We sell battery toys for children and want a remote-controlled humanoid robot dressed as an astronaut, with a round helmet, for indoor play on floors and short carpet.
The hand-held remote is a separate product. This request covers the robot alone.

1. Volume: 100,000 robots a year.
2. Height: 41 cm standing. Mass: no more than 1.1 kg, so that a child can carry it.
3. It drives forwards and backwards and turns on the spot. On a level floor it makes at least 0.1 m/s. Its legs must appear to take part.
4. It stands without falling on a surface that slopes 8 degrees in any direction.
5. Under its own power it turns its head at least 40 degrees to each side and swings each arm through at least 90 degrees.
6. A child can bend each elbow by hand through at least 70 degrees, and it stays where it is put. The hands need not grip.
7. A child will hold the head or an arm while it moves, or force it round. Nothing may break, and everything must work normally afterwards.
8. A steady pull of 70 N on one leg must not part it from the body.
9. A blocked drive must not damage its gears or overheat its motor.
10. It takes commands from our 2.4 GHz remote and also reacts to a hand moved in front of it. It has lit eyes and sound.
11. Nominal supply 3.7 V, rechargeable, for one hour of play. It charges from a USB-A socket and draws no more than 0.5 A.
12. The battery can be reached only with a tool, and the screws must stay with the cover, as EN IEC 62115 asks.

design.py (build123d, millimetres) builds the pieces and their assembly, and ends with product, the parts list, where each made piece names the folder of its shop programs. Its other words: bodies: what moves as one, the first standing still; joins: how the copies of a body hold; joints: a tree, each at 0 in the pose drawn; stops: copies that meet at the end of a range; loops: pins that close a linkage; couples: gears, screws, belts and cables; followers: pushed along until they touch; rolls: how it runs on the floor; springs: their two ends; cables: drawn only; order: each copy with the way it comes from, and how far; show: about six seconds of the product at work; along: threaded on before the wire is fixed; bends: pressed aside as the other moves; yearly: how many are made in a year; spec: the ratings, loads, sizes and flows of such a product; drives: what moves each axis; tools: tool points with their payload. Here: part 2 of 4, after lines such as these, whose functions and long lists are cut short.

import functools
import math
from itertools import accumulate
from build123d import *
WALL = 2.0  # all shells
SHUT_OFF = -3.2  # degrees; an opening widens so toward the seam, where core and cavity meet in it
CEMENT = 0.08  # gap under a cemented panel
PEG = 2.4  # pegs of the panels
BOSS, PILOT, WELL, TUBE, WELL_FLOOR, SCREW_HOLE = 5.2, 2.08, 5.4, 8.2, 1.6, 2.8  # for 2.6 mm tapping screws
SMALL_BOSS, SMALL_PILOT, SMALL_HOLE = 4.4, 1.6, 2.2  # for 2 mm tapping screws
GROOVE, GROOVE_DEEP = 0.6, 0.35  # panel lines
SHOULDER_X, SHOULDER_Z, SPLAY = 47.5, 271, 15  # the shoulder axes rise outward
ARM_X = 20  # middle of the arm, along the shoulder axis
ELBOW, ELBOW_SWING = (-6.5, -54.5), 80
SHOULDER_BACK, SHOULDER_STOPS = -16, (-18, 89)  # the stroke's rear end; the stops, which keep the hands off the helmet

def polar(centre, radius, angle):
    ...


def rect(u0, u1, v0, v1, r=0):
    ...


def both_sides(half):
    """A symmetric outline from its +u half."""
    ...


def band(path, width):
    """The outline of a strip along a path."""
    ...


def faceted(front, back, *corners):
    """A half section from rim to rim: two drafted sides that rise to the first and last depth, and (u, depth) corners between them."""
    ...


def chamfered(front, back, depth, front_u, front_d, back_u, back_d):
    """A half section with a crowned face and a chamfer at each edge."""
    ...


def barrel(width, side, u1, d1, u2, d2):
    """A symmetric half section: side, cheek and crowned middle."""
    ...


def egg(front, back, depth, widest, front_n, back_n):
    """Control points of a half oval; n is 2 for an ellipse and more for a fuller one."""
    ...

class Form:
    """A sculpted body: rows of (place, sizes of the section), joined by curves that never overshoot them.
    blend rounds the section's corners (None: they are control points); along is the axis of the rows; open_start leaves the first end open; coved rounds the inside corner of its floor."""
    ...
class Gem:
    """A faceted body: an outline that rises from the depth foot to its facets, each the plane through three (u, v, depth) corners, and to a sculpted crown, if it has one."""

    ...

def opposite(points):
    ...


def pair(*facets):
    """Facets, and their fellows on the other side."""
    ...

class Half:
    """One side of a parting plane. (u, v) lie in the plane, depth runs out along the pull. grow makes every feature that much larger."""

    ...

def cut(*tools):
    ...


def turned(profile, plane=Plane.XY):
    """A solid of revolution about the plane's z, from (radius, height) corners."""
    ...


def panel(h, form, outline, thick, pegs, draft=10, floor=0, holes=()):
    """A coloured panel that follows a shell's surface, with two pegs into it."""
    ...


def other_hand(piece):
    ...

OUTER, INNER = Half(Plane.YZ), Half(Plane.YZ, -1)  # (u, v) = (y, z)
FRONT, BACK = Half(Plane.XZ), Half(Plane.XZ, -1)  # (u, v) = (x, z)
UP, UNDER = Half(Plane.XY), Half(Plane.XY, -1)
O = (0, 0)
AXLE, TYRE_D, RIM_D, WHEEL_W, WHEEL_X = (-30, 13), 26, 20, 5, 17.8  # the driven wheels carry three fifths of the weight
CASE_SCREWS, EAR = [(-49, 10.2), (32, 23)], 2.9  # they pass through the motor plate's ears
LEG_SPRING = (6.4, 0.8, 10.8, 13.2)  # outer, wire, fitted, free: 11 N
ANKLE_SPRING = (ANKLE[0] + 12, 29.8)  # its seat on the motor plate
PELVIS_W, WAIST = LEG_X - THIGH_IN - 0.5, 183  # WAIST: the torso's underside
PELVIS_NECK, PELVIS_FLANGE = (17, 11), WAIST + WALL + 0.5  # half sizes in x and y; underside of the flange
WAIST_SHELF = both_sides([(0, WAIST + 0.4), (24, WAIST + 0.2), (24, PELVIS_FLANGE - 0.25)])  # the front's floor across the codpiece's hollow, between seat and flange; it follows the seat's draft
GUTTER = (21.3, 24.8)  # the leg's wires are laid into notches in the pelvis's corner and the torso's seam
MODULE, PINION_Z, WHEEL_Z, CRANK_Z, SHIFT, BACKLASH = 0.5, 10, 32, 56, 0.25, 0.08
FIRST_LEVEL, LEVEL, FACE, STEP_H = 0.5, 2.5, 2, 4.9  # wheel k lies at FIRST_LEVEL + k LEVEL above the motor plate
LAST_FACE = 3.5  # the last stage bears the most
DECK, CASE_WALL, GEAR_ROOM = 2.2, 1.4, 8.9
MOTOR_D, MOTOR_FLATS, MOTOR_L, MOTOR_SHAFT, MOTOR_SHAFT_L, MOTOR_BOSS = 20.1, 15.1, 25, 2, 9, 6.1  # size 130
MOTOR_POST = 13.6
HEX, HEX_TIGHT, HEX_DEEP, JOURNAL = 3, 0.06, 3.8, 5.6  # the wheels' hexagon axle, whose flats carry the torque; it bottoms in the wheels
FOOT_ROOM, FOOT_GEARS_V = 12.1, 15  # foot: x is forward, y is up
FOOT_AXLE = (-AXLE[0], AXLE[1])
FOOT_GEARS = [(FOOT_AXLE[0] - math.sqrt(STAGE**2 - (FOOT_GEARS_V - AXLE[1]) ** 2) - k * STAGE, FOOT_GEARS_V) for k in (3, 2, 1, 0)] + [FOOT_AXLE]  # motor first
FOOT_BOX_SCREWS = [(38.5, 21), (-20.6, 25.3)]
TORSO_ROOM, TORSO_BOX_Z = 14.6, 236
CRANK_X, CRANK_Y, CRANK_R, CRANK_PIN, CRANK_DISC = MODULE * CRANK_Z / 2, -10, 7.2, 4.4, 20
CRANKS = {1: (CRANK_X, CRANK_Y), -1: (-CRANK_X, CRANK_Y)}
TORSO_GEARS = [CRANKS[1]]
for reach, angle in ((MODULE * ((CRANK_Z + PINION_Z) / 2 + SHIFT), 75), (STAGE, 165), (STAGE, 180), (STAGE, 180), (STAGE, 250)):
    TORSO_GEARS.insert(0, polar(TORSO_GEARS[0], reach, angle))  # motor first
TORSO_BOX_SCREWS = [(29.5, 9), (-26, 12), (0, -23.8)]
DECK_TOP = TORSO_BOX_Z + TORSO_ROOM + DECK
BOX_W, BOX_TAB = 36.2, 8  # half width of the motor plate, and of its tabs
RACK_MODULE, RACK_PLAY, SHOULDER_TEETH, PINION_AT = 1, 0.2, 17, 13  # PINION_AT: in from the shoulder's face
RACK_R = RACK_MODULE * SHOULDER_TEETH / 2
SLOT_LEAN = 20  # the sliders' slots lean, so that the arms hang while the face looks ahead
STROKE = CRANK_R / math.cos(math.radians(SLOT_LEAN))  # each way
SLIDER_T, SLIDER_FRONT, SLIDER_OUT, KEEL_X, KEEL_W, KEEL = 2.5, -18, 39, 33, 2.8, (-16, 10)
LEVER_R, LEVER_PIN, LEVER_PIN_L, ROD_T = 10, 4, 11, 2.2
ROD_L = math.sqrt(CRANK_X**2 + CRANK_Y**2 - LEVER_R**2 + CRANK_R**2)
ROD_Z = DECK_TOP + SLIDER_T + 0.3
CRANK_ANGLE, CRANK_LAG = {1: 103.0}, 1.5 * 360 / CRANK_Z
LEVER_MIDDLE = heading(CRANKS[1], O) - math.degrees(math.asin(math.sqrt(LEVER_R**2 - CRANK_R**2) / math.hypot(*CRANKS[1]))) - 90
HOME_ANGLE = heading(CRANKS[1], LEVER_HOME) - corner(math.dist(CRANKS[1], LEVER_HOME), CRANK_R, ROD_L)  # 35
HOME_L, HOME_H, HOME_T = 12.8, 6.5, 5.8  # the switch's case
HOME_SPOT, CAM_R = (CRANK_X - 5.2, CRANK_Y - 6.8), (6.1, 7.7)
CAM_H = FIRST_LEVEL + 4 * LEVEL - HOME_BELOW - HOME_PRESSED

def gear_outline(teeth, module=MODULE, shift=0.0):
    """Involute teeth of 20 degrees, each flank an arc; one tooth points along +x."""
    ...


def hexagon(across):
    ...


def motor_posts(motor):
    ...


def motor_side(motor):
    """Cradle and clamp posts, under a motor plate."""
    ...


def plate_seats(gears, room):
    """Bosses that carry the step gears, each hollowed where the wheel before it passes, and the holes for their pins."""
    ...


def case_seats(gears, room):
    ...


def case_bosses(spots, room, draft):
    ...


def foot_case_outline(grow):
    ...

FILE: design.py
def make_foot_motor_plate():
    motor, ears = FOOT_GEARS[0], [(-y, z) for y, z in CASE_SCREWS]
    seats, pin_holes = plate_seats(FOOT_GEARS[1:4], FOOT_ROOM)
    x, y, wide = -ANKLE_SPRING[0], ANKLE_SPRING[1], LEG_SPRING[0] / 2 + 0.4
    with BuildPart() as plate:
        add(UP.prism(foot_case_outline(CASE_WALL), 0, -DECK, 0))
        with BuildSketch(Plane.XY.offset(-DECK)):
            with Locations(motor):
                RectangleRounded(2 * MOTOR_POST + 6.4, MOTOR_FLATS + 4, 6)
            Polygon(*band([ears[0], (FOOT_AXLE[0] + 6, 12.5)], 8), align=None)
            Polygon(*band([ears[1], (motor[0] - MOTOR_POST + 4, 18.5)], 8), align=None)
            with Locations(*ears):
                Circle(4.2)
            with Locations(*FOOT_BOX_SCREWS):
                Circle(SMALL_BOSS / 2 + 0.3)
            with Locations((x, y - 4)):
                Rectangle(2 * wide, 7)
        extrude(amount=DECK)
        add([UP.prism(rect(x - wide - 0.2, x + wide + 0.2, y - 1.6, y), 0.4 - DECK, end, 0.55) for end in (wide - EAR, -wide - EAR)])  # seat and spigot of the ankle spring
        add(UP.prism([(x - 2, y - 0.5), (x + 2, y - 0.5), (x + 2, y + 1), (x + 1.3, y + 2), (x - 1.3, y + 2), (x - 2, y + 1)], 1.2 - EAR, -1.2 - EAR, 0))
        add(seats + motor_side(motor) + [UP.rod(e, 5.6, -1, -2 * EAR, 0.7) for e in ears])
        add(UP.rod(FOOT_AXLE, JOURNAL + 3, 0.6 - EAR - WHEEL_X, -1))  # this sleeve and the sole's slot keep the wheel on its hexagon
        cut(*pin_holes, UP.rod(motor, MOTOR_BOSS + 0.1, -DECK - 1, 1, 0), UP.rod(FOOT_AXLE, JOURNAL + 0.2, -5, 5, 0), UP.rod(FOOT_AXLE, JOURNAL + 0.3, -3, -25),
            *(UP.rod(s, SMALL_HOLE, -5, 5, 0) for s in FOOT_BOX_SCREWS), *(UP.rod(e, SCREW_HOLE, -0.5, -8) + UP.rod(e, SCREW_HOLE, -0.5, 1, 0) for e in ears))
    return plate.part


def make_motor_clamp():
    with BuildPart() as clamp:
        with BuildSketch():
            SlotOverall(2 * MOTOR_POST + 5.4, 12.4)
            SlotOverall(17, MOTOR_BOSS + 0.5, mode=Mode.SUBTRACT)  # for the rear bearing and the tags
            with Locations(*motor_posts(O)):
                Circle(SMALL_HOLE / 2, mode=Mode.SUBTRACT)
        extrude(amount=1.5)
    return clamp.part


TORSO_CASE = [(29.2, -25.2, 13), (29.2, 17.9, 9), (-23, 17.9, 9), (-29.2, -3, 10), (-29.2, -25.2, 13)]  # its room


def make_torso_gear_case():
    (seats, pin_holes), (bosses, pilots) = case_seats(TORSO_GEARS[1:5], TORSO_ROOM), case_bosses(TORSO_BOX_SCREWS, TORSO_ROOM, -0.7)
    with BuildPart() as case:
        add([UP.prism(TORSO_CASE, 0, TORSO_ROOM + 1, -0.7, CASE_WALL), UP.prism(rect(-38, 38, -27, 21, 4), TORSO_ROOM, TORSO_ROOM + DECK, 0)])
        cut(UP.pillow(TORSO_CASE, -1, TORSO_ROOM, CASE_WALL / 2, 0.7, 0.2))
        add(seats + [b & UP.beyond(TORSO_ROOM + 1) for b in bosses])
        cut(*pin_holes, *pilots, *(UP.rod(c, CRANK_DISC + 0.3, TORSO_ROOM - 0.5, 20, 0) for c in CRANKS.values()))
        for s in (1, -1):  # guides for the sliders' keels
            cut(UP.prism(rect(s * KEEL_X - KEEL_W / 2 - 0.12, s * KEEL_X + KEEL_W / 2 + 0.12, KEEL[0] - STROKE - 0.3, KEEL[1] + STROKE + 0.3), TORSO_ROOM - 0.5, 20, 0))
    return case.part


def make_torso_motor_plate():
    motor, low = TORSO_GEARS[0], FIRST_LEVEL + 4 * LEVEL
    seats, pin_holes = plate_seats(TORSO_GEARS[1:5], TORSO_ROOM)
    with BuildPart() as plate:
        with BuildSketch(Plane.XY.offset(-DECK)):
            with Locations((0, -3.6)):
                RectangleRounded(2 * BOX_W, 47, 8)
            Rectangle(2 * BOX_W + 8, 2 * BOX_TAB)  # tabs that the torso's halves hold
        extrude(amount=DECK)
        add(seats + motor_side(motor))
        for c in CRANKS.values():  # posts for the crank wheels
            add([UP.rod(c, 6.6, low - 0.1, -0.5), UP.rod(c, 4, low - 1, low + LAST_FACE + 1.5, 0.55)])
            cut(UP.rod(c, 3.4, low - 2, -10))
        x, y = HOME_SPOT  # the home switch's pocket, and a slot for its terminals
        pocket = rect(x - HOME_L / 2, x + HOME_L / 2, y - HOME_T / 2, y + HOME_T / 2)
        add(UP.prism(pocket, 3, -0.5, -0.7, 1.3))
        cut(UP.prism(pocket, 0, 7, -1, 0.06), UP.prism(rect(x - 5.8, x + 5.8, y - 1.1, y + 1.1), -5, 1, 0))
        cut(*pin_holes, UP.rod(motor, MOTOR_BOSS + 0.1, -DECK - 1, 1, 0), *(UP.rod(s, SMALL_HOLE, -5, 5, 0) for s in TORSO_BOX_SCREWS))
    return plate.part


def make_crank_wheel():
    low = TORSO_BOX_Z + FIRST_LEVEL + 4 * LEVEL
    top, pin_top = DECK_TOP - 0.2 - low, ROD_Z + ROD_T + 0.2 - low
    with BuildPart() as wheel:
        extrude(gear_outline(CRANK_Z), LAST_FACE)
        add([UP.rod(O, CRANK_DISC, 1, top, 0), UP.rod((CRANK_R, 0), CRANK_PIN, 1, pin_top, 0)])
        add(UP.rod(O, CRANK_DISC + 1.8, 1, TORSO_BOX_Z + TORSO_ROOM - 0.1 - low, 0))  # a collar under the deck, so that the home switch cannot lift the wheel
        cut(UP.rod(O, 4.1, -1, top + 1, 0), UP.rod(O, CRANK_DISC - 3.2, top - 1.6, -1, -1) - UP.rod(O, 7, -1, top, -1) - UP.rod((CRANK_R, 0), 4, -1, top, -1), UP.rod((CRANK_R, 0), SMALL_PILOT + 0.02, pin_top + 1, 1.5, 0.7))
        ring = UP.rod(O, 2 * CAM_R[1], -CAM_H - 1, 1) + UP.rod(O, CRANK_DISC - 1, 0, top - 1, 0) - UP.rod(O, 2 * CAM_R[0], top, -CAM_H - 2)
        add(Rot(0, 0, 270 - HOME_ANGLE) * (ring & OUTER.prism(both_sides([(0.5, -CAM_H), (4, 2 - CAM_H), (4.1, top)]), 0, CRANK_DISC, 0)))  # the home cam, with ramps of 30 degrees
        cut(UP.rod((12, 0), 1, LAST_FACE - 0.3, top, -10), UP.prism(band([polar(O, r, -CRANK_LAG) for r in (11.2, 13.2)], 0.5), LAST_FACE - 0.3, top, -10))  # the left wheel's dot meets the right wheel's dash
    return wheel.part


def slider(lips):
    """Left-hand slider: y = 0 lies under the shoulder axis at mid stroke, z = 0 on the deck."""
    along, up = Vector(math.cos(math.radians(SPLAY)), 0, math.sin(math.radians(SPLAY))), Vector(-math.sin(math.radians(SPLAY)), 0, math.cos(math.radians(SPLAY)))
    pitch_point = Vector(SHOULDER_X, 0, SHOULDER_Z - DECK_TOP) - along * PINION_AT - up * RACK_R
    gap, pitch, flank = -(STROKE + math.radians(SHOULDER_BACK) * RACK_R), math.pi * RACK_MODULE, math.tan(math.radians(20))
    first, last, bar = -2, 5, 1.8
    teeth = [(gap + k * pitch + way * (pitch / 4 + RACK_PLAY / 2 + h * flank), h) for k in range(first, last + 1) for way, h in ((-1, RACK_MODULE), (-1, -1.25 * RACK_MODULE), (1, -1.25 * RACK_MODULE), (1, RACK_MODULE))][2:-2]
    slot = STROKE + CRANK_PIN / 2 + 0.3
    with BuildPart() as plate:
        with BuildSketch():
            with Locations((CRANK_X, CRANK_Y)):
                SlotOverall(2 * slot + 5, CRANK_PIN + 7.4, rotation=-SLOT_LEAN)
            Polygon((CRANK_X + 6, SLIDER_FRONT), (SLIDER_OUT, SLIDER_FRONT), (SLIDER_OUT, 11.5), (29, 11.5), (25, CRANK_Y + 9), (CRANK_X, CRANK_Y + 5.6), align=None)
        extrude(amount=SLIDER_T)
        if lips:  # they take the neck rod's place under the washer
            with BuildSketch(Plane.XY.offset(SLIDER_T)):
                with Locations((CRANK_X, CRANK_Y)):
                    SlotOverall(2 * slot + 3.2, CRANK_PIN + 3.4, rotation=-SLOT_LEAN)
            extrude(amount=ROD_T + 0.3)
        with BuildSketch():
            with Locations((CRANK_X, CRANK_Y)):
                SlotOverall(2 * slot, CRANK_PIN + 0.2, rotation=-SLOT_LEAN)
        extrude(amount=10, mode=Mode.SUBTRACT)
        add(UP.prism(rect(KEEL_X - KEEL_W / 2, KEEL_X + KEEL_W / 2, *KEEL), 0.5, -2, 0))
        rack = Half(Plane(pitch_point, x_dir=(0, 1, 0), z_dir=along)).prism([*teeth, (teeth[-1][0], -12), (teeth[0][0], -12)], -4, 6, 0)
        add(rack & UP.prism(rect(pitch_point.X - bar, pitch_point.X + bar, teeth[0][0] + 0.2, teeth[-1][0] - 0.2), 1, 12, 0.7))
    return plate.part


def make_left_slider():
    return slider(False)


def make_right_slider():
    return other_hand(slider(True))


def make_neck_rod():
    """Its peg stands deep in the neck lever, and cannot drop out."""
    r, top = LEVER_PIN / 2, ROD_T + LEVER_PIN_L
    with BuildPart() as rod:
        with BuildSketch():
            with Locations((ROD_L / 2, 0)):
                Rectangle(ROD_L, 4.4)
            with Locations((ROD_L, 0)):
                Circle(r + 1.2)
            Circle(CRANK_PIN / 2 + 1.5)
            Circle(CRANK_PIN / 2 + 0.1, mode=Mode.SUBTRACT)
        extrude(amount=ROD_T)
        add(turned([(0, 1), (r, 1), (r, ROD_T), (r - 0.1, top - 0.8), (r - 0.6, top), (0, top)], Plane((ROD_L, 0, 0))))
    return rod.part


# ---------------------------------------------------------------- slip clutches; z runs from the hub's face along its stem
# A clutch has as many ridges as the pinion has teeth: an arm that is put in a tooth out, or clicked round by hand, meets its stop in the next stroke and clicks back into step.
CLUTCH_R, CLUTCH_TEETH, CLUTCH_H, STEM, CLUTCH_HUB, SPRING_D, SPRING_L = (4.2, 6.4), SHOULDER_TEETH, 0.4, 5.4, 5.4, 8.2, 7.5
SHOULDER_SPRING, NECK_SPRING = (0.9, 11), (0.75, 11)  # wire and free length: they slip at 0.12 and 0.055 N m
HUB_D, HUB_KEY, HUB_FACE, HUB_FLANGE = 15, 10.4, 10.3, (5.2, 7.2, 20)  # shoulder hub; flange from, to, diameter
LUG_W, LUG_R = 8, 16  # a lug on the flange points up the arm, and meets the torso's stops
TORSO_TOP = 291
NECK_HUB_D, NECK_FLANGE, NECK_BASE, NECK_FACE = 26, (286.2, 288.2, 31), 294, 274.6
NECK_SCREWS, NECK_WIRES = [polar(O, 8.4, LEVER_MIDDLE + a) for a in (90, 270)], polar(O, 8.6, LEVER_MIDDLE + 180)
NECK_STOP, NECK_STOP_R = 50, 19  # a head that is forced round ends here, before it can twist its ribbon off


def clutch_teeth(play=0.0):
    """Radial ridges with 35 degree flanks, on z = 0."""
    profile = both_sides([(0.72 + play, -0.05), (0.08 + play, CLUTCH_H + play)])
    ridge = OUTER.prism(profile, CLUTCH_R[0] - 4 * play, CLUTCH_R[1] + 4 * play, 0)
    return [place * ridge for place in PolarLocations(0, CLUTCH_TEETH).local_locations]


def clutch_stem():
    top = CLUTCH_HUB + SPRING_L
    return [UP.rod(O, STEM, top, -0.5, -0.6), *clutch_teeth()], UP.rod(O, PILOT + 0.02, top + 1, -3, 0.7)


def make_shoulder_hub():
    """z = 0 is its clutch face; the square key and the end flange lie in the shoulder cap."""
    (stem, pilot), face = clutch_stem(), -HUB_FACE
    with BuildPart() as hub:
        with BuildSketch(Plane.XZ):
            r, (a, b, d) = HUB_D / 2, HUB_FLANGE
            Polygon((0, face + 0.25), (r, face + 0.25), (r, face + a), (d / 2, face + a), (d / 2, face + b), (r, face + b), (r - 0.1, 0), (0, 0), align=None)
        revolve(axis=Axis.Z)
        add([UP.prism(rect(-HUB_KEY / 2, HUB_KEY / 2, -HUB_KEY / 2, HUB_KEY / 2, 1), face + 1, face - 3, 0), UP.rod(O, HUB_D + 1, face - WALL - 0.3, face - WALL - 2.1, 0), *stem])
        add(UP.prism(rect(-LUG_R, -r, -LUG_W / 2, LUG_W / 2), face + a, face + b, 0))
        cut(UP.rod(O, 7.7, -2, face - 6), pilot)
    return hub.part


def clutch_socket():
    return [*clutch_teeth(0.02), UP.rod(O, STEM + 0.35, -1, CLUTCH_HUB + 1, 0)]


def make_shoulder_pinion():
    with BuildPart() as pinion:
        extrude(Pos(0, 0, 0.9) * gear_outline(SHOULDER_TEETH, RACK_MODULE), CLUTCH_HUB - 0.9)
        add(UP.rod(O, 2 * CLUTCH_R[1] + 1, 0, 1, 0))
        cut(*clutch_socket())
    return pinion.part


def make_neck_lever():
    reach = NECK_FACE - ROD_Z - ROD_T - 0.6
    with BuildPart() as lever:
        add([UP.rod(O, 14, 0, 3, 0), UP.rod(O, SPRING_D + 1, 0, CLUTCH_HUB, 0), UP.prism([(0, -4.4), (LEVER_R + 4, -4, 3.8), (LEVER_R + 4, 4, 3.8), (0, 4.4)], 0, 3, 0)])
        add(UP.rod((LEVER_R, 0), LEVER_PIN + 3, reach, 1))  # socket for the rod's peg
        cut(*clutch_socket(), UP.rod((LEVER_R, 0), LEVER_PIN + 0.2, reach + 0.1, -1, -0.55))
    return lever.part


def make_neck_hub():
    """z = 0 is its clutch face, and the stem points down in the robot; x points the way of the lever."""
    (stem, pilot), top, r = clutch_stem(), NECK_FACE - NECK_BASE, NECK_HUB_D / 2
    low, high = NECK_FACE - NECK_FLANGE[0], NECK_FACE - NECK_FLANGE[1]
    screws = [(0, s * math.hypot(*NECK_SCREWS[0])) for s in (1, -1)]
    with BuildPart() as hub:
        with BuildSketch(Plane.XZ):
            Polygon((0, 0), (r - 0.2, 0), (r, low), (NECK_FLANGE[2] / 2, low), (NECK_FLANGE[2] / 2, high), (r, high), (r - 0.1, top), (r - 1.8, top), (r - 2.1, -2), (0, -2), align=None)
        revolve(axis=Axis.Z)
        with BuildSketch(Plane.XY.offset(high)):  # the sector that meets the torso's stops
            with BuildLine():
                for radius in (r, NECK_STOP_R):
                    CenterArc(O, radius, LEVER_MIDDLE + NECK_STOP, 180 - 2 * NECK_STOP)
                for angle in (LEVER_MIDDLE + NECK_STOP, LEVER_MIDDLE + 180 - NECK_STOP):
                    Line(polar(O, r, angle), polar(O, NECK_STOP_R, angle))
            make_face()
        extrude(amount=low - high, dir=(0, 0, 1))
        add(stem + [UP.rod(s, BOSS, top, -1, -0.55) for s in screws] + [UP.prism(rect(-1.2, 1.2, s[1] * 1.1, s[1] * 1.42), top, -1, -0.7) for s in screws])
        cut(pilot, *(UP.rod(s, PILOT + 0.02, top - 1, top + 9, 0.7) + UP.rod(s, 3, top + 8.5, 1, -0.6) for s in screws))
        cut(UP.prism(rect(-math.hypot(*NECK_WIRES) - 1.6, -math.hypot(*NECK_WIRES) + 1.6, -3.7, 3.7, 0.6), 1, -3, 0))  # the ribbon's plug passes here
    return hub.part


def coil(outer, wire, fitted):
    with BuildPart() as spring:
        Cylinder(outer / 2, fitted, align=(Align.CENTER, Align.CENTER, Align.MIN))
        Hole(outer / 2 - wire)
    return spring.part


def make_shoulder_spring():
    return coil(SPRING_D, SHOULDER_SPRING[0], SPRING_L)


def make_neck_spring():
    return coil(SPRING_D, NECK_SPRING[0], SPRING_L)


def make_leg_spring():
    return coil(*LEG_SPRING[:3])


# ---------------------------------------------------------------- arms: x runs out along the shoulder axis, z up the arm
ARM_OUT, ARM_IN = Half(Plane.YZ.offset(ARM_X)), Half(Plane.YZ.offset(ARM_X), -1)
CAP = Form(  # x, bottom, top, half depth, height of the top slope
    lambda low, high, d, slope: faceted(low, high, d - 4, low + 4, d - 0.3, (low + high - slope) / 2, d + 0.4, high - slope, d - 0.6, high - 0.3 * slope, 0.74 * d, 0.36 * d),
    [(0, -26, 24, 20, 16), (3, -26, 25, 21.5, 16), (12, -24.3, 26, 22, 16), (21, -22, 26.5, 22, 16.5), (24, -21, 24, 21.8, 15), (33, -17, 21, 20.5, 14), (39, -13.5, 16, 17, 11), (42, -9, 8, 11, 7)],
    along="u", blend=3, step=2.5)
CAP_PANEL, CAP_PANEL_PEGS = [(2.6, -19.8, 1), (17, -16.5, 20), (31, -10, 1.5), (29, 9.5, 1.5), (16, 12.5, 30), (2.6, 10.5, 1)], [(12, -2), (26, 0)]
CAP_SCREWS, CAP_MEET = [(ARM_X, -12), (22, 15)], -9.4  # the lower one passes through the upper arm's neck
ARM_NECK, ARM_NECK_TOP = (8, 9), -7  # half sizes in x and y


def cap_openings(h):
    key = HUB_KEY / 2 + 0.08
    return [h.prism(rect(-2, WALL + 1, -key, key), key, -2, -0.5), h.prism(rect(ARM_X - ARM_NECK[0] - 0.1, ARM_X + ARM_NECK[0] + 0.1, -32, -15), ARM_NECK[1] + 0.15, -2, -0.5)]


def cap_pockets(h):
    return h.wells(CAP_SCREWS, CAP_MEET) if h.side < 0 else []


@functools.cache
def cap_half(h):
    with BuildPart() as cap:
        add(h.form(CAP))
        cut(h.form(CAP, WALL), h.beyond())
        cut(*cap_openings(h))
        limit = h.form(CAP, WALL / 2).fuse(h.beyond(5))
        if h.side > 0:
            add([(h.rod(s, BOSS, CAP_MEET, 30) - h.rod(s, PILOT + 0.02, CAP_MEET - 1, 12, 0.7)) & limit for s in CAP_SCREWS])
            cut(*(h.rod(p, PEG + 0.15, 15, 30, 0) for p in CAP_PANEL_PEGS))
        else:
            add([tube & limit for tube in h.tubes(CAP_SCREWS, CAP_MEET, nest=0)])
            cut(*cap_pockets(h), *(h.rod(s, SCREW_HOLE, 5, 13, 0) for s in CAP_SCREWS))
    return cap.part


def make_left_shoulder_front():
    return cap_half(FRONT)


def make_left_shoulder_back():
    return cap_half(BACK)


def make_right_shoulder_front():
    return other_hand(cap_half(FRONT))


def make_right_shoulder_back():
    return other_hand(cap_half(BACK))


@functools.cache
def make_left_shoulder_panel():
    return panel(FRONT, CAP, CAP_PANEL, 1.3, CAP_PANEL_PEGS)


def make_right_shoulder_panel():
    return other_hand(make_left_shoulder_panel())


ARM_TOP, KNUCKLE, KNUCKLE_R, NOTCH, CLICK_AT = -27, 6.8, 13.6, 0.42, 18  # KNUCKLE: half width of the forearm's tongue, whose notched quadrant lies inside the upper arm
NOSE_R, TONGUE_R, QUADRANT = 7.5, 5.85, 109  # the forearm rolls round the upper arm's nose; the tongue's smooth front; where its quadrant ends
ARM_LOW, FOREARM_TOP = ELBOW[1] - NOSE_R, ELBOW[1] - NOSE_R - 0.5
UPPER_ARM = Form(lambda f, b, d: faceted(f, b, d - 2.5, f + 2.5, d, b - 2.5, d, d - 2.5),
                 [(ARM_LOW, -8, 12, 13.8), (-61, -10.3, 13, 14.4), (-59, -12.5, 14, 14.9), (-56.5, -13.7, 14.5, 15), (ELBOW[1], ELBOW[0] - NOSE_R, 14.7, 15), (-50.5, -14, 15, 15), (-46.5, -13.2, 15, 15),
                  (-42, -13.8, 15, 15), (-37.5, -17, 15, 15), (-31, -14.5, 14, 15), (ARM_TOP, -12, 12, 13.2)], blend=1.5, step=1.6)
ARM_SCREWS, ELBOW_MEET, ELBOW_LINE_Z = [(-4.5, -32.6)], -KNUCKLE - 0.4, -49.5
LEAF = (-8.6, 14.6, 15, 0.9, 6)  # click leaf, about the elbow and with its nose toward it: from, to, underside, thickness, half width
LEAF_NOSE = (0, KNUCKLE_R - NOTCH + 1.3)  # 0.3 deeper than its notch, so that it takes up the play of pivot and pocket, and presses
STOP_R, STOP_PEG = 8.5, 4.6  # two pegs in arc slots end the elbow's travel


def by_leaf(outline):
    """From the click leaf's frame into the arm's."""
    return [polar(polar(ELBOW, up, CLICK_AT), along, CLICK_AT + 90) for along, up, *_ in outline]


def upper_arm_rooms(h):
    return [h.prism(rect(-ARM_NECK[1] + 1.8, ARM_NECK[1] - 1.8, ARM_TOP - 3, ARM_NECK_TOP - 1.8), ARM_NECK[0] - 1.7, -3, -0.5)]


def upper_arm_openings(h):
    across = Half(Plane.XZ, -1, h.grow)
    slot = [(-17, ARM_LOW - 3), (7, ARM_LOW - 3), (7, ARM_LOW + 3), (ELBOW[0], ELBOW[1] - 1), (-17, ELBOW[1] - 1)]
    return [h.prism(slot, KNUCKLE + 0.4, -2, -3), h.rod(ELBOW, 2 * TONGUE_R + 0.3, KNUCKLE + 0.35, -2, -0.6), across.rod(CAP_SCREWS[0], BOSS + 0.55, -11, 11, 0)]


def upper_arm_pockets(h):
    return h.wells(ARM_SCREWS) + h.wells([ELBOW], ELBOW_MEET) if h.side < 0 else []


@functools.cache
def upper_arm_half(h):
    y0, y1, low, t, wide = LEAF
    pocket = h.prism(by_leaf(rect(y0 - 0.15, y1 + 0.15, low - 0.03, low + t + 0.05)), wide + 0.15, -1, -0.7)
    ribs = [h.prism(by_leaf(rect(a, b, low - 1.1, low + t + back)), 0, 20, -0.7) - pocket for a, b, back in ((y0 - 4, y0 + 1.6, 6), (y1 - 1.6, y1 + 1.3, 1.2))]
    ribs += h.bosses(ARM_SCREWS) if h.side > 0 else [*h.tubes(ARM_SCREWS), h.rod(ELBOW, 2 * TONGUE_R + 0.6, KNUCKLE + 0.4, 20)]
    with BuildPart() as arm:
        add(h.form(UPPER_ARM))
        cut(h.prism(rect(-20, -9, ELBOW_LINE_Z - GROOVE, ELBOW_LINE_Z), -1, 20, -0.6) - h.form(UPPER_ARM, GROOVE_DEEP))
        add(h.prism(rect(-ARM_NECK[1], ARM_NECK[1], ARM_TOP - 1.5, ARM_NECK_TOP), -0.01, ARM_NECK[0], 0.7))
        cut(h.form(UPPER_ARM, WALL).fuse(*upper_arm_rooms(h)).cut(*ribs), h.beyond())
        cut(*upper_arm_openings(h))
        peg = polar(ELBOW, STOP_R, 0)
        add([h.rod(peg, STOP_PEG, KNUCKLE - 2, 13.6), h.prism(rect(peg[0] - 0.7, peg[0] + 0.7, peg[1] - 4, peg[1] + 6), KNUCKLE + 0.6, 13.7)])
        if h.side > 0:
            add(h.rod(ELBOW, BOSS, ELBOW_MEET, 14))  # the elbow's pivot
            cut(h.rod(ELBOW, PILOT + 0.02, ELBOW_MEET - 1, 13, 0.7))
        else:
            add(h.tubes(ARM_SCREWS, end=1))
            cut(*upper_arm_pockets(h), *h.nests(ARM_SCREWS), h.rod(ELBOW, SCREW_HOLE, 5, 10, 0))
    return arm.part


def make_left_upper_arm_outer():
    return upper_arm_half(ARM_OUT)


def make_left_upper_arm_inner():
    return upper_arm_half(ARM_IN)


def make_right_upper_arm_outer():
    return other_hand(upper_arm_half(ARM_OUT))


def make_right_upper_arm_inner():
    return other_hand(upper_arm_half(ARM_IN))


def make_click_leaf():
    (y0, y1, low, t, wide), nose = LEAF, LEAF_NOSE
    with BuildPart() as leaf:
        with BuildSketch():
            Polygon((y0, low), (nose[0] - 1.4, low), (nose[0] - 1.4, nose[1]), (nose[0] + 1.4, nose[1]), (nose[0] + 1.4, low), (y1, low), (y1, low + t), (y0, low + t), align=None)
            with Locations(nose):
                Circle(1.55)
        extrude(amount=wide, both=True)
    return leaf.part


CANNON = Form(lambda f, b, d, n: egg(f, b, d, 0.5, n, n),  # the left forearm
              [(-123.5, -16.2, 16.2, 16.2, 2.1), (-114, -16.8, 16.8, 16.8, 2.1), (-110.5, -18.2, 18.2, 18.2, 2.15), (-98, -19.3, 19.3, 19.3, 2.15), (-82, -18.6, 18.6, 18.8, 2.15),
               (-73, -16.3, 17, 16.8, 2.3), (-68, -13.6, 15, 14.2, 2.7), (FOREARM_TOP, -12.8, 13, 13, 3)], blend=None)
GAUNTLET_ROWS = [  # the right forearm: z, front, back, outer depth, inner depth
    (-98, -11, 12, 9, 15), (-92, -14, 15, 12, 17), (-82, -18, 18, 15.5, 19), (-77, -17.5, 18, 16, 19), (-70, -15.8, 16.5, 15.3, 17.3), (FOREARM_TOP, -13, 13, 13.5, 14.5)]
GAUNTLET = {side: Form(lambda f, b, d: chamfered(f, b, d, 0.2 * (b - f), 0.25 * d, 0.25 * (b - f), 0.35 * d), [(*r[:3], r[k]) for r in GAUNTLET_ROWS], blend=3) for side, k in ((1, 3), (-1, 4))}
CANNON_SCREWS, GAUNTLET_SCREWS = [(0, -78), (0, -108)], [(-6, -83), (6, -83)]
CANNON_PAD, CANNON_PAD_Y, CUFF_Z = (-80.5, -107.5, 6.7), -19.6, -110  # from, to, half width; its seat; the cuff's line
SIDE_PAD = {1: [(-9, -83, 5), (9, -83, 5), (7, -116, 3), (-7, -116, 3)], -1: [(-7, -84, 4), (7, -84, 4), (6, -113, 4), (-6, -113, 4)]}
MUZZLE_NECK, WRIST = 10, (4.5, 6)  # radius; half sizes in x and y
TONGUE_OUTLINE = [ELBOW, polar(ELBOW, 20, QUADRANT), (12, -35), (12, FOREARM_TOP - 1), (ELBOW[0] + 0.7, FOREARM_TOP - 1)]


def forearm_openings(h, form):
    if form is CANNON:
        wrist = Half(Plane.XY, -1, h.grow).rod((ARM_X, 0), 2 * MUZZLE_NECK + 0.2, -form.start - 4, -form.start + 2, 0)
        return [wrist, *(Half(Plane.XZ, 1, h.grow).rod((ARM_X, z), 2.6, 14, 22, 0) for z in (CANNON_PAD[0] - 6, CANNON_PAD[1] + 8))]
    return [h.prism(rect(-WRIST[1] - 0.1, WRIST[1] + 0.1, form.start - 2, form.start + 3), WRIST[0] + 0.1, -2, -0.5)]


def forearm_rooms(h):
    return [h.rod(ELBOW, 2 * KNUCKLE_R - 4.2, KNUCKLE - 1.8, -3, -1.2) & h.prism(TONGUE_OUTLINE, KNUCKLE - 1, -4, grow=-1.7)]


def forearm_pockets(h, form):
    screws = CANNON_SCREWS if form is CANNON else GAUNTLET_SCREWS
    return h.wells(screws) if h.side < 0 else []


@functools.cache
def forearm_half(h, form):
    screws = CANNON_SCREWS if form is CANNON else GAUNTLET_SCREWS
    ribs = h.bosses(screws) if h.side > 0 else h.tubes(screws)
    notches = [h.rod(polar(ELBOW, KNUCKLE_R - NOTCH + 1.7, CLICK_AT + a), 3.3, -1, 8, -1.2) for a in range(0, ELBOW_SWING + 1, 20)]
    with BuildPart() as arm:
        add(h.form(form))
        if form is CANNON:
            cut(h.prism(rect(-25, 25, CUFF_Z - GROOVE, CUFF_Z), -1, 25, -0.6) - h.form(form, GROOVE_DEEP))
            add([h.form(form, -1.6) & h.prism(SIDE_PAD[h.side], 8, 25, 8), h.prism(rect(CANNON_PAD_Y, -17.2, CANNON_PAD[1] + 2.5, CANNON_PAD[0] - 3), -0.5, CANNON_PAD[2] - 1.5, 0.5)])
        add([(h.rod(ELBOW, 2 * KNUCKLE_R + 0.04, -1, KNUCKLE, 1.2) & h.prism(TONGUE_OUTLINE, KNUCKLE + 1, -2)) - notches, h.rod(ELBOW, 2 * TONGUE_R, -1, KNUCKLE, 0.6)])
        cut(h.form(form, WALL).cut(*ribs), *(room - h.rod(ELBOW, BOSS + 3.6, 0, 8) for room in forearm_rooms(h)), h.beyond())
        if h.side < 0:
            add(h.tubes(screws, end=1))
            cut(*h.nests(screws))
        with BuildSketch(h.plane.offset(h.side * (KNUCKLE - 1))):
            with BuildLine() as travel:
                CenterArc(ELBOW, STOP_R, 0, ELBOW_SWING)
            SlotArc(travel.edge(), STOP_PEG + 0.2)
        extrude(amount=2, both=True, mode=Mode.SUBTRACT)
        cut(*forearm_pockets(h, form), *forearm_openings(h, form), h.rod(ELBOW, BOSS + 0.4, KNUCKLE + 0.5, -1))
    return arm.part


def make_left_forearm_outer():
    return forearm_half(ARM_OUT, CANNON)


def make_left_forearm_inner():
    return forearm_half(ARM_IN, CANNON)


def make_right_forearm_outer():
    return other_hand(forearm_half(ARM_OUT, GAUNTLET[1]))


def make_right_forearm_inner():
    return other_hand(forearm_half(ARM_IN, GAUNTLET[-1]))


def make_forearm_pad():
    with BuildPart() as pad:
        with BuildSketch():
            RectangleRounded(2 * CANNON_PAD[2], CANNON_PAD[0] - CANNON_PAD[1], 5)
        extrude(amount=1.6)
        fillet(pad.faces().sort_by(Axis.Z)[-1].edges(), 1)
        middle = (CANNON_PAD[0] + CANNON_PAD[1]) / 2
        add([UP.rod((0, z - middle), PEG, 0.5, -2.6, 0) for z in (CANNON_PAD[0] - 6, CANNON_PAD[1] + 8)])
    return pad.part


MUZZLE_TOP, MUZZLE_L = CANNON.start - 0.1, 28.5

def make_muzzle_half():
    """z = 0 meets the forearm; two of these make the muzzle."""
    n = MUZZLE_NECK
    with BuildPart() as muzzle:
        with BuildSketch(Plane.XZ) as section:
            with BuildLine():
                Polyline((21.2, -12.6), (16.8, -0.6), (n, -0.3), (n, 2.7), (n + 2.4, 2.9), (n + 2.4, 4.3), (n - 2, 4.7), (n - 2, -1.8), (15.2, -2.5), (19, -13), (19, -22.5), (16, 2.1 - MUZZLE_L), (16, -MUZZLE_L))
                ThreePointArc((16, -MUZZLE_L), (20.5, -24), (21.4, -14.8))
                Polyline((21.4, -14.8), (20.6, -14.5), (20.5, -12.9), (21.2, -12.6))  # the band
            make_face()
            fillet([v for v in section.vertices() if 15 < v.X < 19.1 and 1 - MUZZLE_L < v.Y < -2], 3)  # the inside corners
        revolve(axis=Axis.Z, revolution_arc=180)
    return muzzle.part


FIST_TOP = GAUNTLET_ROWS[0][0] - 0.1
PALM = [(2, 0, 3), (26.5, 0, 3), (28.5, -11, 12), (26, -23, 12), (20, -34.5, 6), (5.5, -36, 12), (-6.3, -32.7, 2.6), (-5.6, -26.3, 2.6), (5.5, -28, 6), (11.5, -25, 4), (12.5, -16, 4), (8.5, -10.5, 3), (1, -9.5, 3)]
HAND = [(2.7, -0.7, 3.5), (25.9, -0.7, 3.5), (27.8, -11, 12), (25.3, -22.8, 12), (19.5, -33.8, 6), (5.6, -35.3, 12), (-5.6, -32.2, 2.3), (-5, -27, 2.3), (5.6, -28.7, 6), (12.2, -25.4, 4.5), (13.2, -15.8, 4.5), (8.9, -9.8, 3.5), (1.8, -8.9, 3.5)]
THUMB = [(7, -1.5, 3), (-3, -3.4, 5), (-9, -13, 5), (-4.4, -24, 3), (2.6, -21.6, 3), (-1, -13.5, 2), (2, -10, 2), (7.5, -9, 3)]
FIST_D, THUMB_D, KNUCKLE_DISC = 14, 6, (16.8, -26.5)


def fist_rooms(h):
    core = [(4.2, -2.6, 1), (24.4, -2.6, 1), (25.8, -11.2), (23.4, -21.5), (18.4, -31.6, 3), (5.7, -33.2), (-2.6, -31), (-2.6, -29.3), (5.7, -30.8), (14.2, -26.8), (15.2, -15), (9.8, -7.9), (3.9, -7, 1)]
    thumb = [(1, -4.8), (-2, -5.8), (-6.4, -13), (-3, -20.3), (-0.8, -19.8), (-3.6, -13.3), (0.4, -8.6)]
    return [h.prism(core, FIST_D - 2.6, -3, -0.7, -0.3), h.prism(rect(ARM_X - WRIST[0] + 1.8, ARM_X + WRIST[0] - 1.8, -4, 7), WRIST[1] - 1.7, -3), h.prism(thumb, THUMB_D - 2.4, -1, -0.7, -0.1)]


def fist_half(h):
    """z = 0 meets the forearm."""
    with BuildPart() as fist:
        add([h.pillow(PALM, 0, FIST_D / 2, 1.6, 1), h.pillow(HAND, 1, FIST_D, 2, 0.6), h.pillow(THUMB, 0, THUMB_D, 2.5)])  # middle finger, hand with the outer finger, thumb
        add([h.prism(rect(ARM_X - WRIST[0], ARM_X + WRIST[0], -1, 4), 0, WRIST[1], 0.7), h.prism(rect(ARM_X - WRIST[0] - 1.2, ARM_X + WRIST[0] + 1.2, 2.6, 4.4), 0, WRIST[1] + 1.6, 0.7)])
        if h.side > 0:
            add(turned([(0, FIST_D - 1), (4.6, FIST_D - 1), (4.5, FIST_D + 0.5), (3.9, FIST_D + 1), (3.2, FIST_D + 0.6), (2.4, FIST_D + 1.3), (0, FIST_D + 1.7)], Plane(h.seat(KNUCKLE_DISC, 0))))
        cut(*fist_rooms(h))
    return fist.part


def make_fist_front():
    return other_hand(fist_half(FRONT))


def make_fist_back():
    return other_hand(fist_half(BACK))


ON_FIST = Half(Plane.XZ.offset(FIST_D + 0.02))
GUARD = Form(lambda low, high, d: egg(low, high, d, 0.45, 2.6, 2.6),  # x, bottom, top, height
             [(-2.4, -5.4, -0.8, 1.5), (-1.3, -7.8, 1.4, 2.4), (2, -10.4, 2.6, 3.5), (6.5, -12.8, 2.8, 4.6), (10, -16.2, 3, 5.3), (19, -16.5, 3.5, 5.6), (26.5, -16.8, 5, 4.8), (29.3, -16.7, 3.5, 3.6), (30.6, -15.3, -4.5, 2)],
             blend=None, along="u", step=1.6)
GUARD_HOLLOW, GUARD_DEEP = [(5, -0.4, 2), (26, 1, 2), (26.3, -13.6, 2), (11, -13.2, 2), (5, -8.5, 2)], 2.8


def make_hand_guard():
    """A rounded shield over the hand, with a skirt down its back."""
    with BuildPart() as guard:
        add(ON_FIST.form(GUARD))
        cut(ON_FIST.beyond(), ON_FIST.prism(GUARD_HOLLOW, -0.5, GUARD_DEEP, 25))
        add(FRONT.prism([(27.2, -1, 0.6), (29, -1, 0.6), (30.3, -10.8, 6), (29.5, -15.4, 0.6), (27.9, -15.4, 0.6), (28.7, -10.8, 6)], FIST_D + 0.5, 2, 0.6))
    return other_hand(guard.part)


# ---------------------------------------------------------------- torso
TORSO_ROWS = [  # z, half width; front: depth of the side, cheek (x, depth), middle (x, depth); back: the same
    (WAIST, 37.5, 14, 32.6, 22.2, 16, 26.5, 13, 32, 22, 16, 25.5),
    (191.5, 38.2, 14.3, 32.3, 22.3, 16, 27, 14, 33, 22.5, 16, 26.2),
    (199, 39.2, 15, 32.3, 22.8, 16, 27.8, 14, 33.5, 23, 16, 26.4),
    (208, 43, 16.5, 35, 24, 16.5, 29.2, 16, 35.5, 26, 16, 30),
    (216, 47.8, 18, 38.5, 25, 17, 30.5, 18, 38, 28.5, 16, 33),
    (231, 51.5, 20, 41, 26, 17, 32, 19, 41, 31, 16, 35),
    (245, 53.6, 19.5, 43, 25, 17, 33, 19, 42, 31.5, 16, 35.5),
    (260, 49.8, 19.5, 40, 25, 17, 32, 19, 40, 31, 16, 35.5),
    (277, 45.2, 17, 35, 21.5, 16, 28, 17, 36, 28, 16, 33),
    (287, 42.3, 13, 31, 17.5, 15, 23.5, 12, 31, 22, 15, 28.5),
    (291.5, 38, 11, 29, 16.5, 14, 20, 8.5, 27.5, 19.8, 14, 26),
    (295, 33.8, 9.5, 27.5, 13.5, 13, 15.5, 7.5, 26, 19, 13, 25),
    (299, 31.5, 8, 26, 10.5, 12, 12, 7, 25, 18.5, 12.5, 24.5),
    (306, 30.8, 7, 25, 9, 12, 10.5, 7, 24.5, 18.2, 12.5, 24.2)]  # the shoulders run up into the collar
TORSO = {1: Form(barrel, [r[:7] for r in TORSO_ROWS], blend=6, step=3.4, coved=True), -1: Form(barrel, [(*r[:2], *r[7:]) for r in TORSO_ROWS], blend=6, step=3.4, coved=True)}
COLLAR_Z, COLLAR_SLOPE = 298.3, {1: -0.36, -1: 0.13}  # its rim: at the seam, falling into the chest, rising behind the neck
NECKLINE, COLLAR_INSIDE = both_sides([(27.3, TORSO_TOP, 3), (28.8, 315)]), rect(-29.5, 29.5, -30, 21.7, 21)
WAIST_BAND, WAIST_PROUD = rect(-45, 45, WAIST + 1.2, 189.5), 1.6

# The chest's armour, from the top down: each plate overhangs the next.
BREAST_CROWN = Form(barrel, [(218, 57, 20, 44, 34, 16, 45), (232, 57, 20, 44, 34.5, 16, 45.2), (245, 57, 20, 44, 34.8, 16, 45.2), (260, 57, 19, 43, 32.5, 16, 41.7), (277, 55, 14, 40, 26.5, 16, 35.3),
                             (287, 53, 10, 38, 20, 15.5, 29), (302, 51, 4, 36, 7, 15, 13)], blend=8, step=5)
BREAST_SIDE, BREAST_WALL = [(42, 248, 35), (31, 288.5, 20.5), (50, 248, 20)], 2.8
BREAST = Gem(both_sides([(45, 217), (50.5, 246), (41, 281), (30.3, 295.5), (28.6, 301)]), [(0, 229.4, 45.8), (16, 229.4, 45.8), (0, 222.5, 37.5)], *pair([(16, 229.4, 45.2), (42, 248, 35), (20.5, 222.5, 37.2)], BREAST_SIDE),
             crown=BREAST_CROWN, foot=-1.5)
STRIP, STRIP_DEEP = both_sides([(5.6, 227), (5.6, 234), (9.3, 239), (9.3, 250), (7.8, 253), (8.3, 262), (11.5, 280.5), (20, 284), (25.5, 289), (25.5, 295)]), 1.1  # sunk between the breastplates, up to the neck
RIB_BAND = [(10.5, 230), (23, 210.7, 1), (46.3, 216.2), (49.5, 231), (49.5, 250), (25, 245)], [(12.5, 226.5, 40), (23, 210.7, 37), (39, 224, 30.3)], [(38.5, 214.3, 30.8), (46.5, 216.3, 19.5), (45.5, 243, 27)], BREAST_SIDE
BREAST_D = 43.2  # the face round the button
ARMOUR = [Gem(*RIB_BAND), Gem(*map(opposite, RIB_BAND)),
          Gem(both_sides([(11.3, 218.2, 0.8), (9.3, 234)]), [(0, 218, 44.8), (9, 218, 44.8), (0, 229, 42.6)], draft=3),  # microphone block
          Gem(both_sides([(5.8, 202.8, 0.8), (10.9, 212, 0.8), (7.4, 218.5), (7.4, 224)]), [(0, 203, BREAST_D), (9, 203, BREAST_D), (0, 220, BREAST_D)], draft=2.5),  # button block
          Gem(both_sides([(23.5, 215.3), (20, 226), (20, 236)]), *pair([(0, 215, 37.6), (0, 228, 38.8), (20, 215, 35.4)])),  # midriff
          Gem(both_sides([(17, 205), (26, 217), (26, 226)]), [(0, 205, 34), (12, 205, 34), (0, 216, 34.8)], *pair([(12, 205, 34), (12, 216, 34.8), (22, 210, 31)]))]  # belly step
GROIN_D, CODPIECE_RIM = 35.6, 17.6  # the face under the belt plate; where the codpiece ends before the pelvis
ON_GROIN = Half(Plane.XZ.offset(GROIN_D + CEMENT))
CODPIECE = [Gem(both_sides([(25.1, 178.3), (25.1, 183.5), (12, 198.5)]), [(0, 178, 34.6), (12, 178, 34.6), (0, 187, 34.6)], [(0, 187, 34.6), (12, 187, 34.6), (0, 198, 31)],
                *pair([(16.5, 178, 34.6), (16.5, 185, 34.6), (25, 178, 29.6)], [(13.5, 187, 34.6), (25, 182.5, 29.6), (11, 198, 30.3)]), foot=-1.5, draft=1.2),  # belt
            Gem(both_sides([(9, 156.3), (24.8, 165.5), (24.8, 184)]), [(0, 178, 33.6), (12, 178, 33.6), (0, 156, 26.5)], [(0, 176, 33), (12, 176, 33), (0, 184, 33)],
                *pair([(15, 178, 33.5), (25, 178, 27.5), (10, 156, 26.5)], [(16, 176, 32), (16, 184, 32), (25, 176, 26.6)]), foot=-1.5, draft=1.2),  # wedge
            Gem(both_sides([(10, 159.5), (16.8, 166), (16.8, 181), (11.5, 188)]), [(0, 172.5, GROIN_D), (12, 172.5, GROIN_D), (0, 186, GROIN_D)], [(0, 172.5, GROIN_D), (12, 172.5, GROIN_D), (0, 158, 29.3)],
                *pair([(11.8, 172.5, GROIN_D), (16.8, 179.5, GROIN_D), (16.8, 165, 29.8)]), foot=-1.5)]  # groin plate
NOTCH_IN_BELT, NOTCH_D = both_sides([(4.6, 189.5), (6.3, 201)]), 30
CHEST_RECESSES = [rect(-7, 7, 272.5, 278.5, 0.8), rect(-2.2, 2.2, 234.8, 236.2, 0.5)]  # under the collar, under the dial
BELT, BELT_T, BELT_PEGS = both_sides([(5.3, 181.8), (6.8, 183.8), (11.8, 183.8), (15.6, 179.3), (11.4, 173.3)]), 1.4, [(-8, 178), (8, 178)]
RIB_PANEL, RIB_T, RIB_PEGS, RIB_END = [(20, 201.2, 1.5), (35, 197.8, 2), (42.5, 199.5), (45.3, 214.2, 1.5), (33, 211.7, 6), (24.3, 207.4, 2)], 2.6, [(28.5, 204.5), (35, 207.5)], 18
WINDOW_Z, WINDOW, WINDOW_SEAT, MIC_Z, BUTTON_Z, BUTTON, DIAL_Z, LAMP_X = 260, 8.8, 37, 224.3, 212, 10.6, 244.5, 14.7
TORSO_SCREWS, TORSO_MEET = [(s * x, z) for x, z in ((30.3, 196), (42, 226), (24, 281)) for s in (1, -1)], 6
CHEST_BOARD_D, CHEST_BOARD_SCREWS = 30.4, [(7.5, 231), (-8.6, 256.2), (-7.6, 220.6)]  # their heads lie under and over the gearbox; the third backs the button
SENDER_Z, RECEIVER_Z = WINDOW_Z - 1.5, WINDOW_Z + 1.9  # the lenses of the infrared pair that senses a hand
MAIN_BOARD_D, MAIN_BOARD_Z, MAIN_BOARD_SCREWS = 16, 208, [(s * x, z) for x, z in ((20, 193), (27, 225)) for s in (1, -1)]
SWITCH_Z, LEAD, LEAD_D = 197, (-14, 198.5), 30  # main switch, and the pad where the charging lead leaves
CHARGE_LAMP, CHARGE_LAMP_D = (0, 191.4), 22.3  # a 3 mm LED under the main switch, and the depth of its flange
BUSH_HOLE, BUSH_FLATS, BUSH_PANEL, BUSH_HEAD, BUSH_TAIL = 8, 7.3, 1.6, (11, 9.7, 4.8), 7.2  # strain relief bushing for a 3.8 mm cord
BAY, BAY_FLOOR, BAY_TOP, COVER_SCREWS = (28, 216, 252), 27.5, 37.5, [(0, 211.5), (0, 256.5)]  # half width, from, to
COVER_SCREW_L, COVER_THREAD, COVER_NECK = 10, 4, 1.3  # captive: the neck turns in the cover, and the thread draws back into the boss's mouth
BAY_WINDOW = [(11, 217, 1), (23.5, 217, 1), (23.5, 229, 1), (26.8, 229, 1), (26.8, 238, 1), (20, 238, 1), (20, 229, 1), (11, 229, 1)]  # the cell is unplugged through it


def shoulder_plane(s, inward=0.0):
    along = Vector(s * math.cos(math.radians(SPLAY)), 0, math.sin(math.radians(SPLAY)))
    return Plane(Vector(s * SHOULDER_X, 0, SHOULDER_Z) - along * inward, x_dir=(0, 1, 0), z_dir=-along)


def arm_at(s, angle):
    """The frame of an arm that is raised by angle."""
    return Location((s * SHOULDER_X, 0, SHOULDER_Z), (0, -s * SPLAY, 0)) * Rot(-angle, 0, 0)


def along_shoulder(s, first, last, low, high):
    """An outline in x and z, given in from the shoulder's face and across its axis."""
    return [(s * x, z) for a, b in ((first, low), (last, low), (last, high), (first, high)) for x, z in [polar(polar((SHOULDER_X, SHOULDER_Z), -a, SPLAY), b, SPLAY + 90)]]


def over_collar(h, wall=0.0):
    """All that lies over the collar's rim."""
    side = [(-h.side * depth, COLLAR_Z + COLLAR_SLOPE[h.side] * depth - wall) for depth in (-6, 30)]
    return OUTER.prism([*side, (side[1][0], 320), (side[0][0], 320)], -60, 60, 0)


def collar_dish(h):
    """The hollow round the neck, behind the seam; the core forms it."""
    return h.prism(NECKLINE, 0, 30, 1.5).fuse(h.prism(NECKLINE, 0, -4, 0)) & Half(Plane.XY, 1, h.grow).prism(COLLAR_INSIDE, TORSO_TOP - 2, 320, -2)


def torso_form(h, wall):
    """The body with its armour; in front the neckline runs out over the breast."""
    h = Half(h.plane, h.side)
    body = h.form(TORSO[h.side], wall)
    if h.side > 0:
        body = body.fuse(h.form(BREAST, wall * BREAST_WALL / WALL), *(h.form(gem, wall) for gem in ARMOUR + CODPIECE))
        body -= h.prism(NOTCH_IN_BELT, NOTCH_D - wall, 37, -3, wall)
    if wall:
        return body.cut(h.prism(NECKLINE, -3, 40, -1.5, wall), h.prism(rect(-60, 60, TORSO_TOP + 4 - wall, 320), -4, 45, -1.5), over_collar(h, 1.1 * wall))
    return body.cut(over_collar(h), h.prism(NECKLINE, 0, 40, -1.5) if h.side > 0 else collar_dish(h))


def waist_shelf(grow=0.0):
    return Half(FRONT.plane, FRONT.side, grow).prism(WAIST_SHELF, 0, 50, -0.5)


def torso_openings(h):
    up = Half(Plane.XY, 1, h.grow)
    seats = [Half(shoulder_plane(s), 1, h.grow).rod(O, HUB_D + 0.25, -2, 11, 0) for s in (1, -1)] + [up.rod(O, NECK_HUB_D + 0.25, 280, TORSO_TOP + 2, 0)]
    seats += [h.prism(rect(-PELVIS_NECK[0] - 0.1, PELVIS_NECK[0] + 0.1, WAIST - 2, WAIST + 3), PELVIS_NECK[1] + 0.25, -2, SHUT_OFF)]
    seats += [h.prism(rect(s * GUTTER[0], s * GUTTER[1], WAIST - 2, WAIST + 3), 2, -2, 0) for s in (1, -1)]
    return seats + [up.prism(both_sides([(27, 3), (25.7, -CODPIECE_RIM)]), WAIST + 0.5, 130, 0) - waist_shelf(-h.grow)] * (h.side > 0)  # the pelvis lies behind the codpiece


def torso_rooms(h):
    if h.side < 0:
        return []
    return [h.rod((s * LAMP_X, DIAL_Z), 3.6, 44.8, 36, -3) for s in (1, -1)]  # the lamps glow through 1 mm


def torso_pockets(h):
    if h.side > 0:
        return []
    return [*h.wells(TORSO_SCREWS, TORSO_MEET), h.pillow(rect(-BAY[0], BAY[0], *BAY[1:], 2), 45, BAY_FLOOR, 0.9, 1, 0.3), h.prism(rect(-BAY[0] - 1.5, BAY[0] + 1.5, BAY[1] - 8.2, BAY[2] + 8.2, 3), BAY_TOP - 1.8, 45)]


def torso_ribs(h):
    """Second bearings and stops for the hubs, and slots for the gearbox's tabs."""
    ribs = [h.prism(rect(-19, 19, NECK_FLANGE[0] - 1.9, NECK_FLANGE[0] - 0.45), 0, 50, -0.5)]
    for s in (1, -1):
        ribs += [h.prism(along_shoulder(s, HUB_FLANGE[1] + 0.3, HUB_FLANGE[1] + 1.7, -11.5, 14.2), 0, 50, -0.5)]
        angle, low, high, start = (SHOULDER_STOPS[0], 11.6, 13.8, 6) if h.side > 0 else (SHOULDER_STOPS[1], -6.4, -3, 11)
        lug = arm_at(s, angle) * OUTER.prism(rect(-LUG_W / 2, LUG_W / 2, 0, 60), -s * 2, -s * 10, 0)
        ribs += [h.prism(along_shoulder(s, HUB_FLANGE[0] - 0.1, HUB_FLANGE[1] + 0.8, low, high), start, 50, -0.5) - lug]
        ribs += [h.prism(along_shoulder(s, 1.5, HUB_FLANGE[0] - 0.3, a, a + 1.6), 0, 50, -0.5) for a in (7.8, -9.4)]
        slot = rect(s * BOX_W, s * (BOX_W + 5), TORSO_BOX_Z - DECK - 0.03, TORSO_BOX_Z + 0.03)
        ribs += [h.prism(rect(s * (BOX_W + 0.3), s * (BOX_W + 1.9), TORSO_BOX_Z - 4.8, TORSO_BOX_Z + 3), 0, 50, -0.5) - h.prism(slot, BOX_TAB + 0.05, -1, -0.7, 0.02)]
    return ribs


def make_torso_front():
    h = FRONT
    square = lambda size: rect(-size / 2, size / 2, WINDOW_Z - size / 2, WINDOW_Z + size / 2, 0.8)
    six = lambda size: [(x, BUTTON_Z + z) for x, z in hexagon(size)]
    ribs = torso_ribs(h) + h.bosses(TORSO_SCREWS, TORSO_MEET) + [h.prism(square(WINDOW + 3), WINDOW_SEAT, 50), waist_shelf()]
    ribs += [h.rod(s, SMALL_BOSS, CHEST_BOARD_D, 50) - h.rod(s, SMALL_PILOT + 0.02, CHEST_BOARD_D - 1, 50, 0.7) for s in CHEST_BOARD_SCREWS]
    with BuildPart() as front:
        add([h.form(torso_form), h.form(TORSO[1], -WAIST_PROUD) & h.prism(WAIST_BAND, -1, 50, 1)])
        cut(h.prism(STRIP, 18, 50, -1.5) - h.form(BREAST_CROWN, STRIP_DEEP))
        cut(*(h.prism(recess, 30, 50, -1) - h.form(BREAST_CROWN, STRIP_DEEP + 0.6) for recess in CHEST_RECESSES))
        add([h.rod((0, DIAL_Z), 14, 42.9, 45.9, 10), h.rod((0, DIAL_Z), 5.6, 45, 46.9, 15), *(h.rod((s * LAMP_X, DIAL_Z), 6.4, 43.5, 46.4, 15) for s in (1, -1))])
        cut(h.rod((0, DIAL_Z), 3, 46.1, 48, -25), *(h.prism(band([polar((0, DIAL_Z), r, a) for r in (3.9, 8)], 1.1), 45.3, 47, -5) for a in range(0, 360, 60)))  # the dial's dimple and spokes
        cut(h.form(torso_form, WALL).fuse(*torso_rooms(h)).cut(*ribs), h.beyond())
        cut(*torso_openings(h))
        cut(h.prism(square(WINDOW + 0.2), 50, 30, -0.7, -0.1), h.prism(six(BUTTON + 0.4), BREAST_D - 3, 50, 0), h.rod((0, MIC_Z), 4.2, 38, 50, 0),
            *(h.rod((s * LAMP_X, DIAL_Z), 3, 45.8, 48, -15) for s in (1, -1)), *(h.rod(p, PEG + 0.15, 30, 40, 0) for p in BELT_PEGS), *(h.rod((s * x, z), PEG + 0.15, 16, 40, 0) for x, z in RIB_PEGS for s in (1, -1)))
    return front.part


def make_torso_back():
    h = BACK
    ribs = torso_ribs(h) + h.tubes(TORSO_SCREWS, TORSO_MEET) + [h.prism(rect(-BAY[0], BAY[0], *BAY[1:], 2), BAY_FLOOR - 1.8, 45, -1, 1.8)]
    ribs += [h.rod(s, SMALL_BOSS, MAIN_BOARD_D, 40) - h.rod(s, SMALL_PILOT + 0.02, MAIN_BOARD_D - 1, 25, 0.7) for s in MAIN_BOARD_SCREWS] + [h.rod(s, SMALL_BOSS + 1, BAY_TOP - COVER_SCREW_L - 2, 45) for s in COVER_SCREWS]
    ribs += [h.prism(rect(x - 2, x + 2, *sorted((z, z + s * 4.5))), BAY_TOP - COVER_SCREW_L - 1.5, 45) for (x, z), s in zip(COVER_SCREWS, (-1, 1))]  # webs from the cover's bosses to the wall
    ribs += [h.prism(rect(s * (NECK_STOP_R - 2.8), s * (NECK_STOP_R - 0.8), NECK_FLANGE[0] - 1.2, TORSO_TOP), 0, 50, -0.5) for s in (1, -1)]  # the neck's stops
    with BuildPart() as back:
        add([h.form(torso_form), h.form(TORSO[-1], -WAIST_PROUD) & h.prism(WAIST_BAND, -1, 50, 1)])
        add([h.prism(rect(-BAY[0] - 3, BAY[0] + 3, BAY[1] - 9.7, BAY[2] + 9.7, 4), BAY_TOP, 26, -2), h.rod(LEAD, 13.4, LEAD_D, 25, -3)])
        cut(h.form(torso_form, WALL).fuse(*back_rooms(h)).cut(*ribs), h.beyond())
        add(h.tubes(TORSO_SCREWS, TORSO_MEET, end=1))
        cut(*torso_openings(h), *torso_pockets(h), *h.nests(TORSO_SCREWS, TORSO_MEET))
        for s in COVER_SCREWS:
            cut(h.rod(s, SMALL_PILOT + 0.02, BAY_TOP - 5, BAY_TOP - COVER_SCREW_L - 0.8, 0.7), h.rod(s, SMALL_HOLE + 0.2, BAY_TOP - COVER_SCREW_L + COVER_THREAD, BAY_TOP))
        cut(h.rod(CHARGE_LAMP, 3.3, 22, 30, 0), h.prism(rect(-4.5, 4.5, SWITCH_Z - 2, SWITCH_Z + 2, 0.5), 22, 30, 0),
            h.rod(LEAD, BUSH_HOLE, 27, 32, 0) & h.prism(rect(-30, 0, LEAD[1] - BUSH_FLATS / 2, LEAD[1] + BUSH_FLATS / 2), 27, 32, 0), h.prism(BAY_WINDOW, 24, 30, 0))
    return back.part


def back_rooms(h):
    return [*(h.pillow(rect(-BAY[0] - 1.2, BAY[0] + 1.2, *ends, 2), 22, BAY_TOP - 3.6, 1, 1) for ends in ((BAY[1] - 7.9, BAY[1] - 1.9), (BAY[2] + 1.9, BAY[2] + 7.9))), h.rod(LEAD, 10.2, LEAD_D - BUSH_PANEL, 22, -1)]


def make_battery_cover():
    with BuildPart() as cover:
        with BuildSketch():
            RectangleRounded(2 * BAY[0] + 2.6, BAY[2] - BAY[1] + 16, 2.8)
            with Locations(*((x, z - (BAY[1] + BAY[2]) / 2) for x, z in COVER_SCREWS)):
                Circle(SMALL_PILOT / 2, mode=Mode.SUBTRACT)  # the screws cut their way through once, and stay
        extrude(amount=1.8)
        with BuildSketch(Plane.XY.offset(1.8)):
            with GridLocations(0, 3, 1, 4):
                SlotOverall(24, 1.4)
        extrude(amount=0.5)  # grip ribs
    return cover.part


def make_belt_plate():
    with BuildPart() as plate:
        add([ON_GROIN.prism(BELT, 0, 0.9, 0), ON_GROIN.prism(BELT, 0.9, BELT_T, 40)])
        add([ON_GROIN.rod(p, PEG, -3, 0.5, 0) for p in BELT_PEGS])
    return plate.part


@functools.cache
def make_left_rib_panel():
    return panel(FRONT, TORSO[1], RIB_PANEL, RIB_T, RIB_PEGS, 2, RIB_END)


def make_right_rib_panel():
    return other_hand(make_left_rib_panel())


WINDOW_DEEP = 3.2


def make_chest_window():
    with BuildPart() as window:
        add([UP.prism(rect(-WINDOW / 2 - 1.4, WINDOW / 2 + 1.4, -WINDOW / 2 - 1.4, WINDOW / 2 + 1.4, 1), 0, -1.2, 0), UP.prism(rect(-WINDOW / 2, WINDOW / 2, -WINDOW / 2, WINDOW / 2, 0.8), -0.5, 4.6, 1)])
        cut(UP.prism(rect(-3.3, 3.3, -3.3, 3.3, 0.3), WINDOW_DEEP, -2))
    return window.part


TACT_H = 9.5


def make_power_button():
    """z = 0 is the inside of the breast block's face; the flange keeps it in, with play enough that it never holds the switch down."""
    with BuildPart() as button:
        add([UP.prism(hexagon(BUTTON + 1.6), -0.4, -1.6, 0), UP.prism(hexagon(BUTTON), -0.8, WALL + 0.9, 1)])
        cut(UP.prism(hexagon(BUTTON - 3), WALL - 0.7, -2))
        add(UP.rod(O, 3, CHEST_BOARD_D + TACT_H - BREAST_D + WALL + 0.02, WALL))
    return button.part
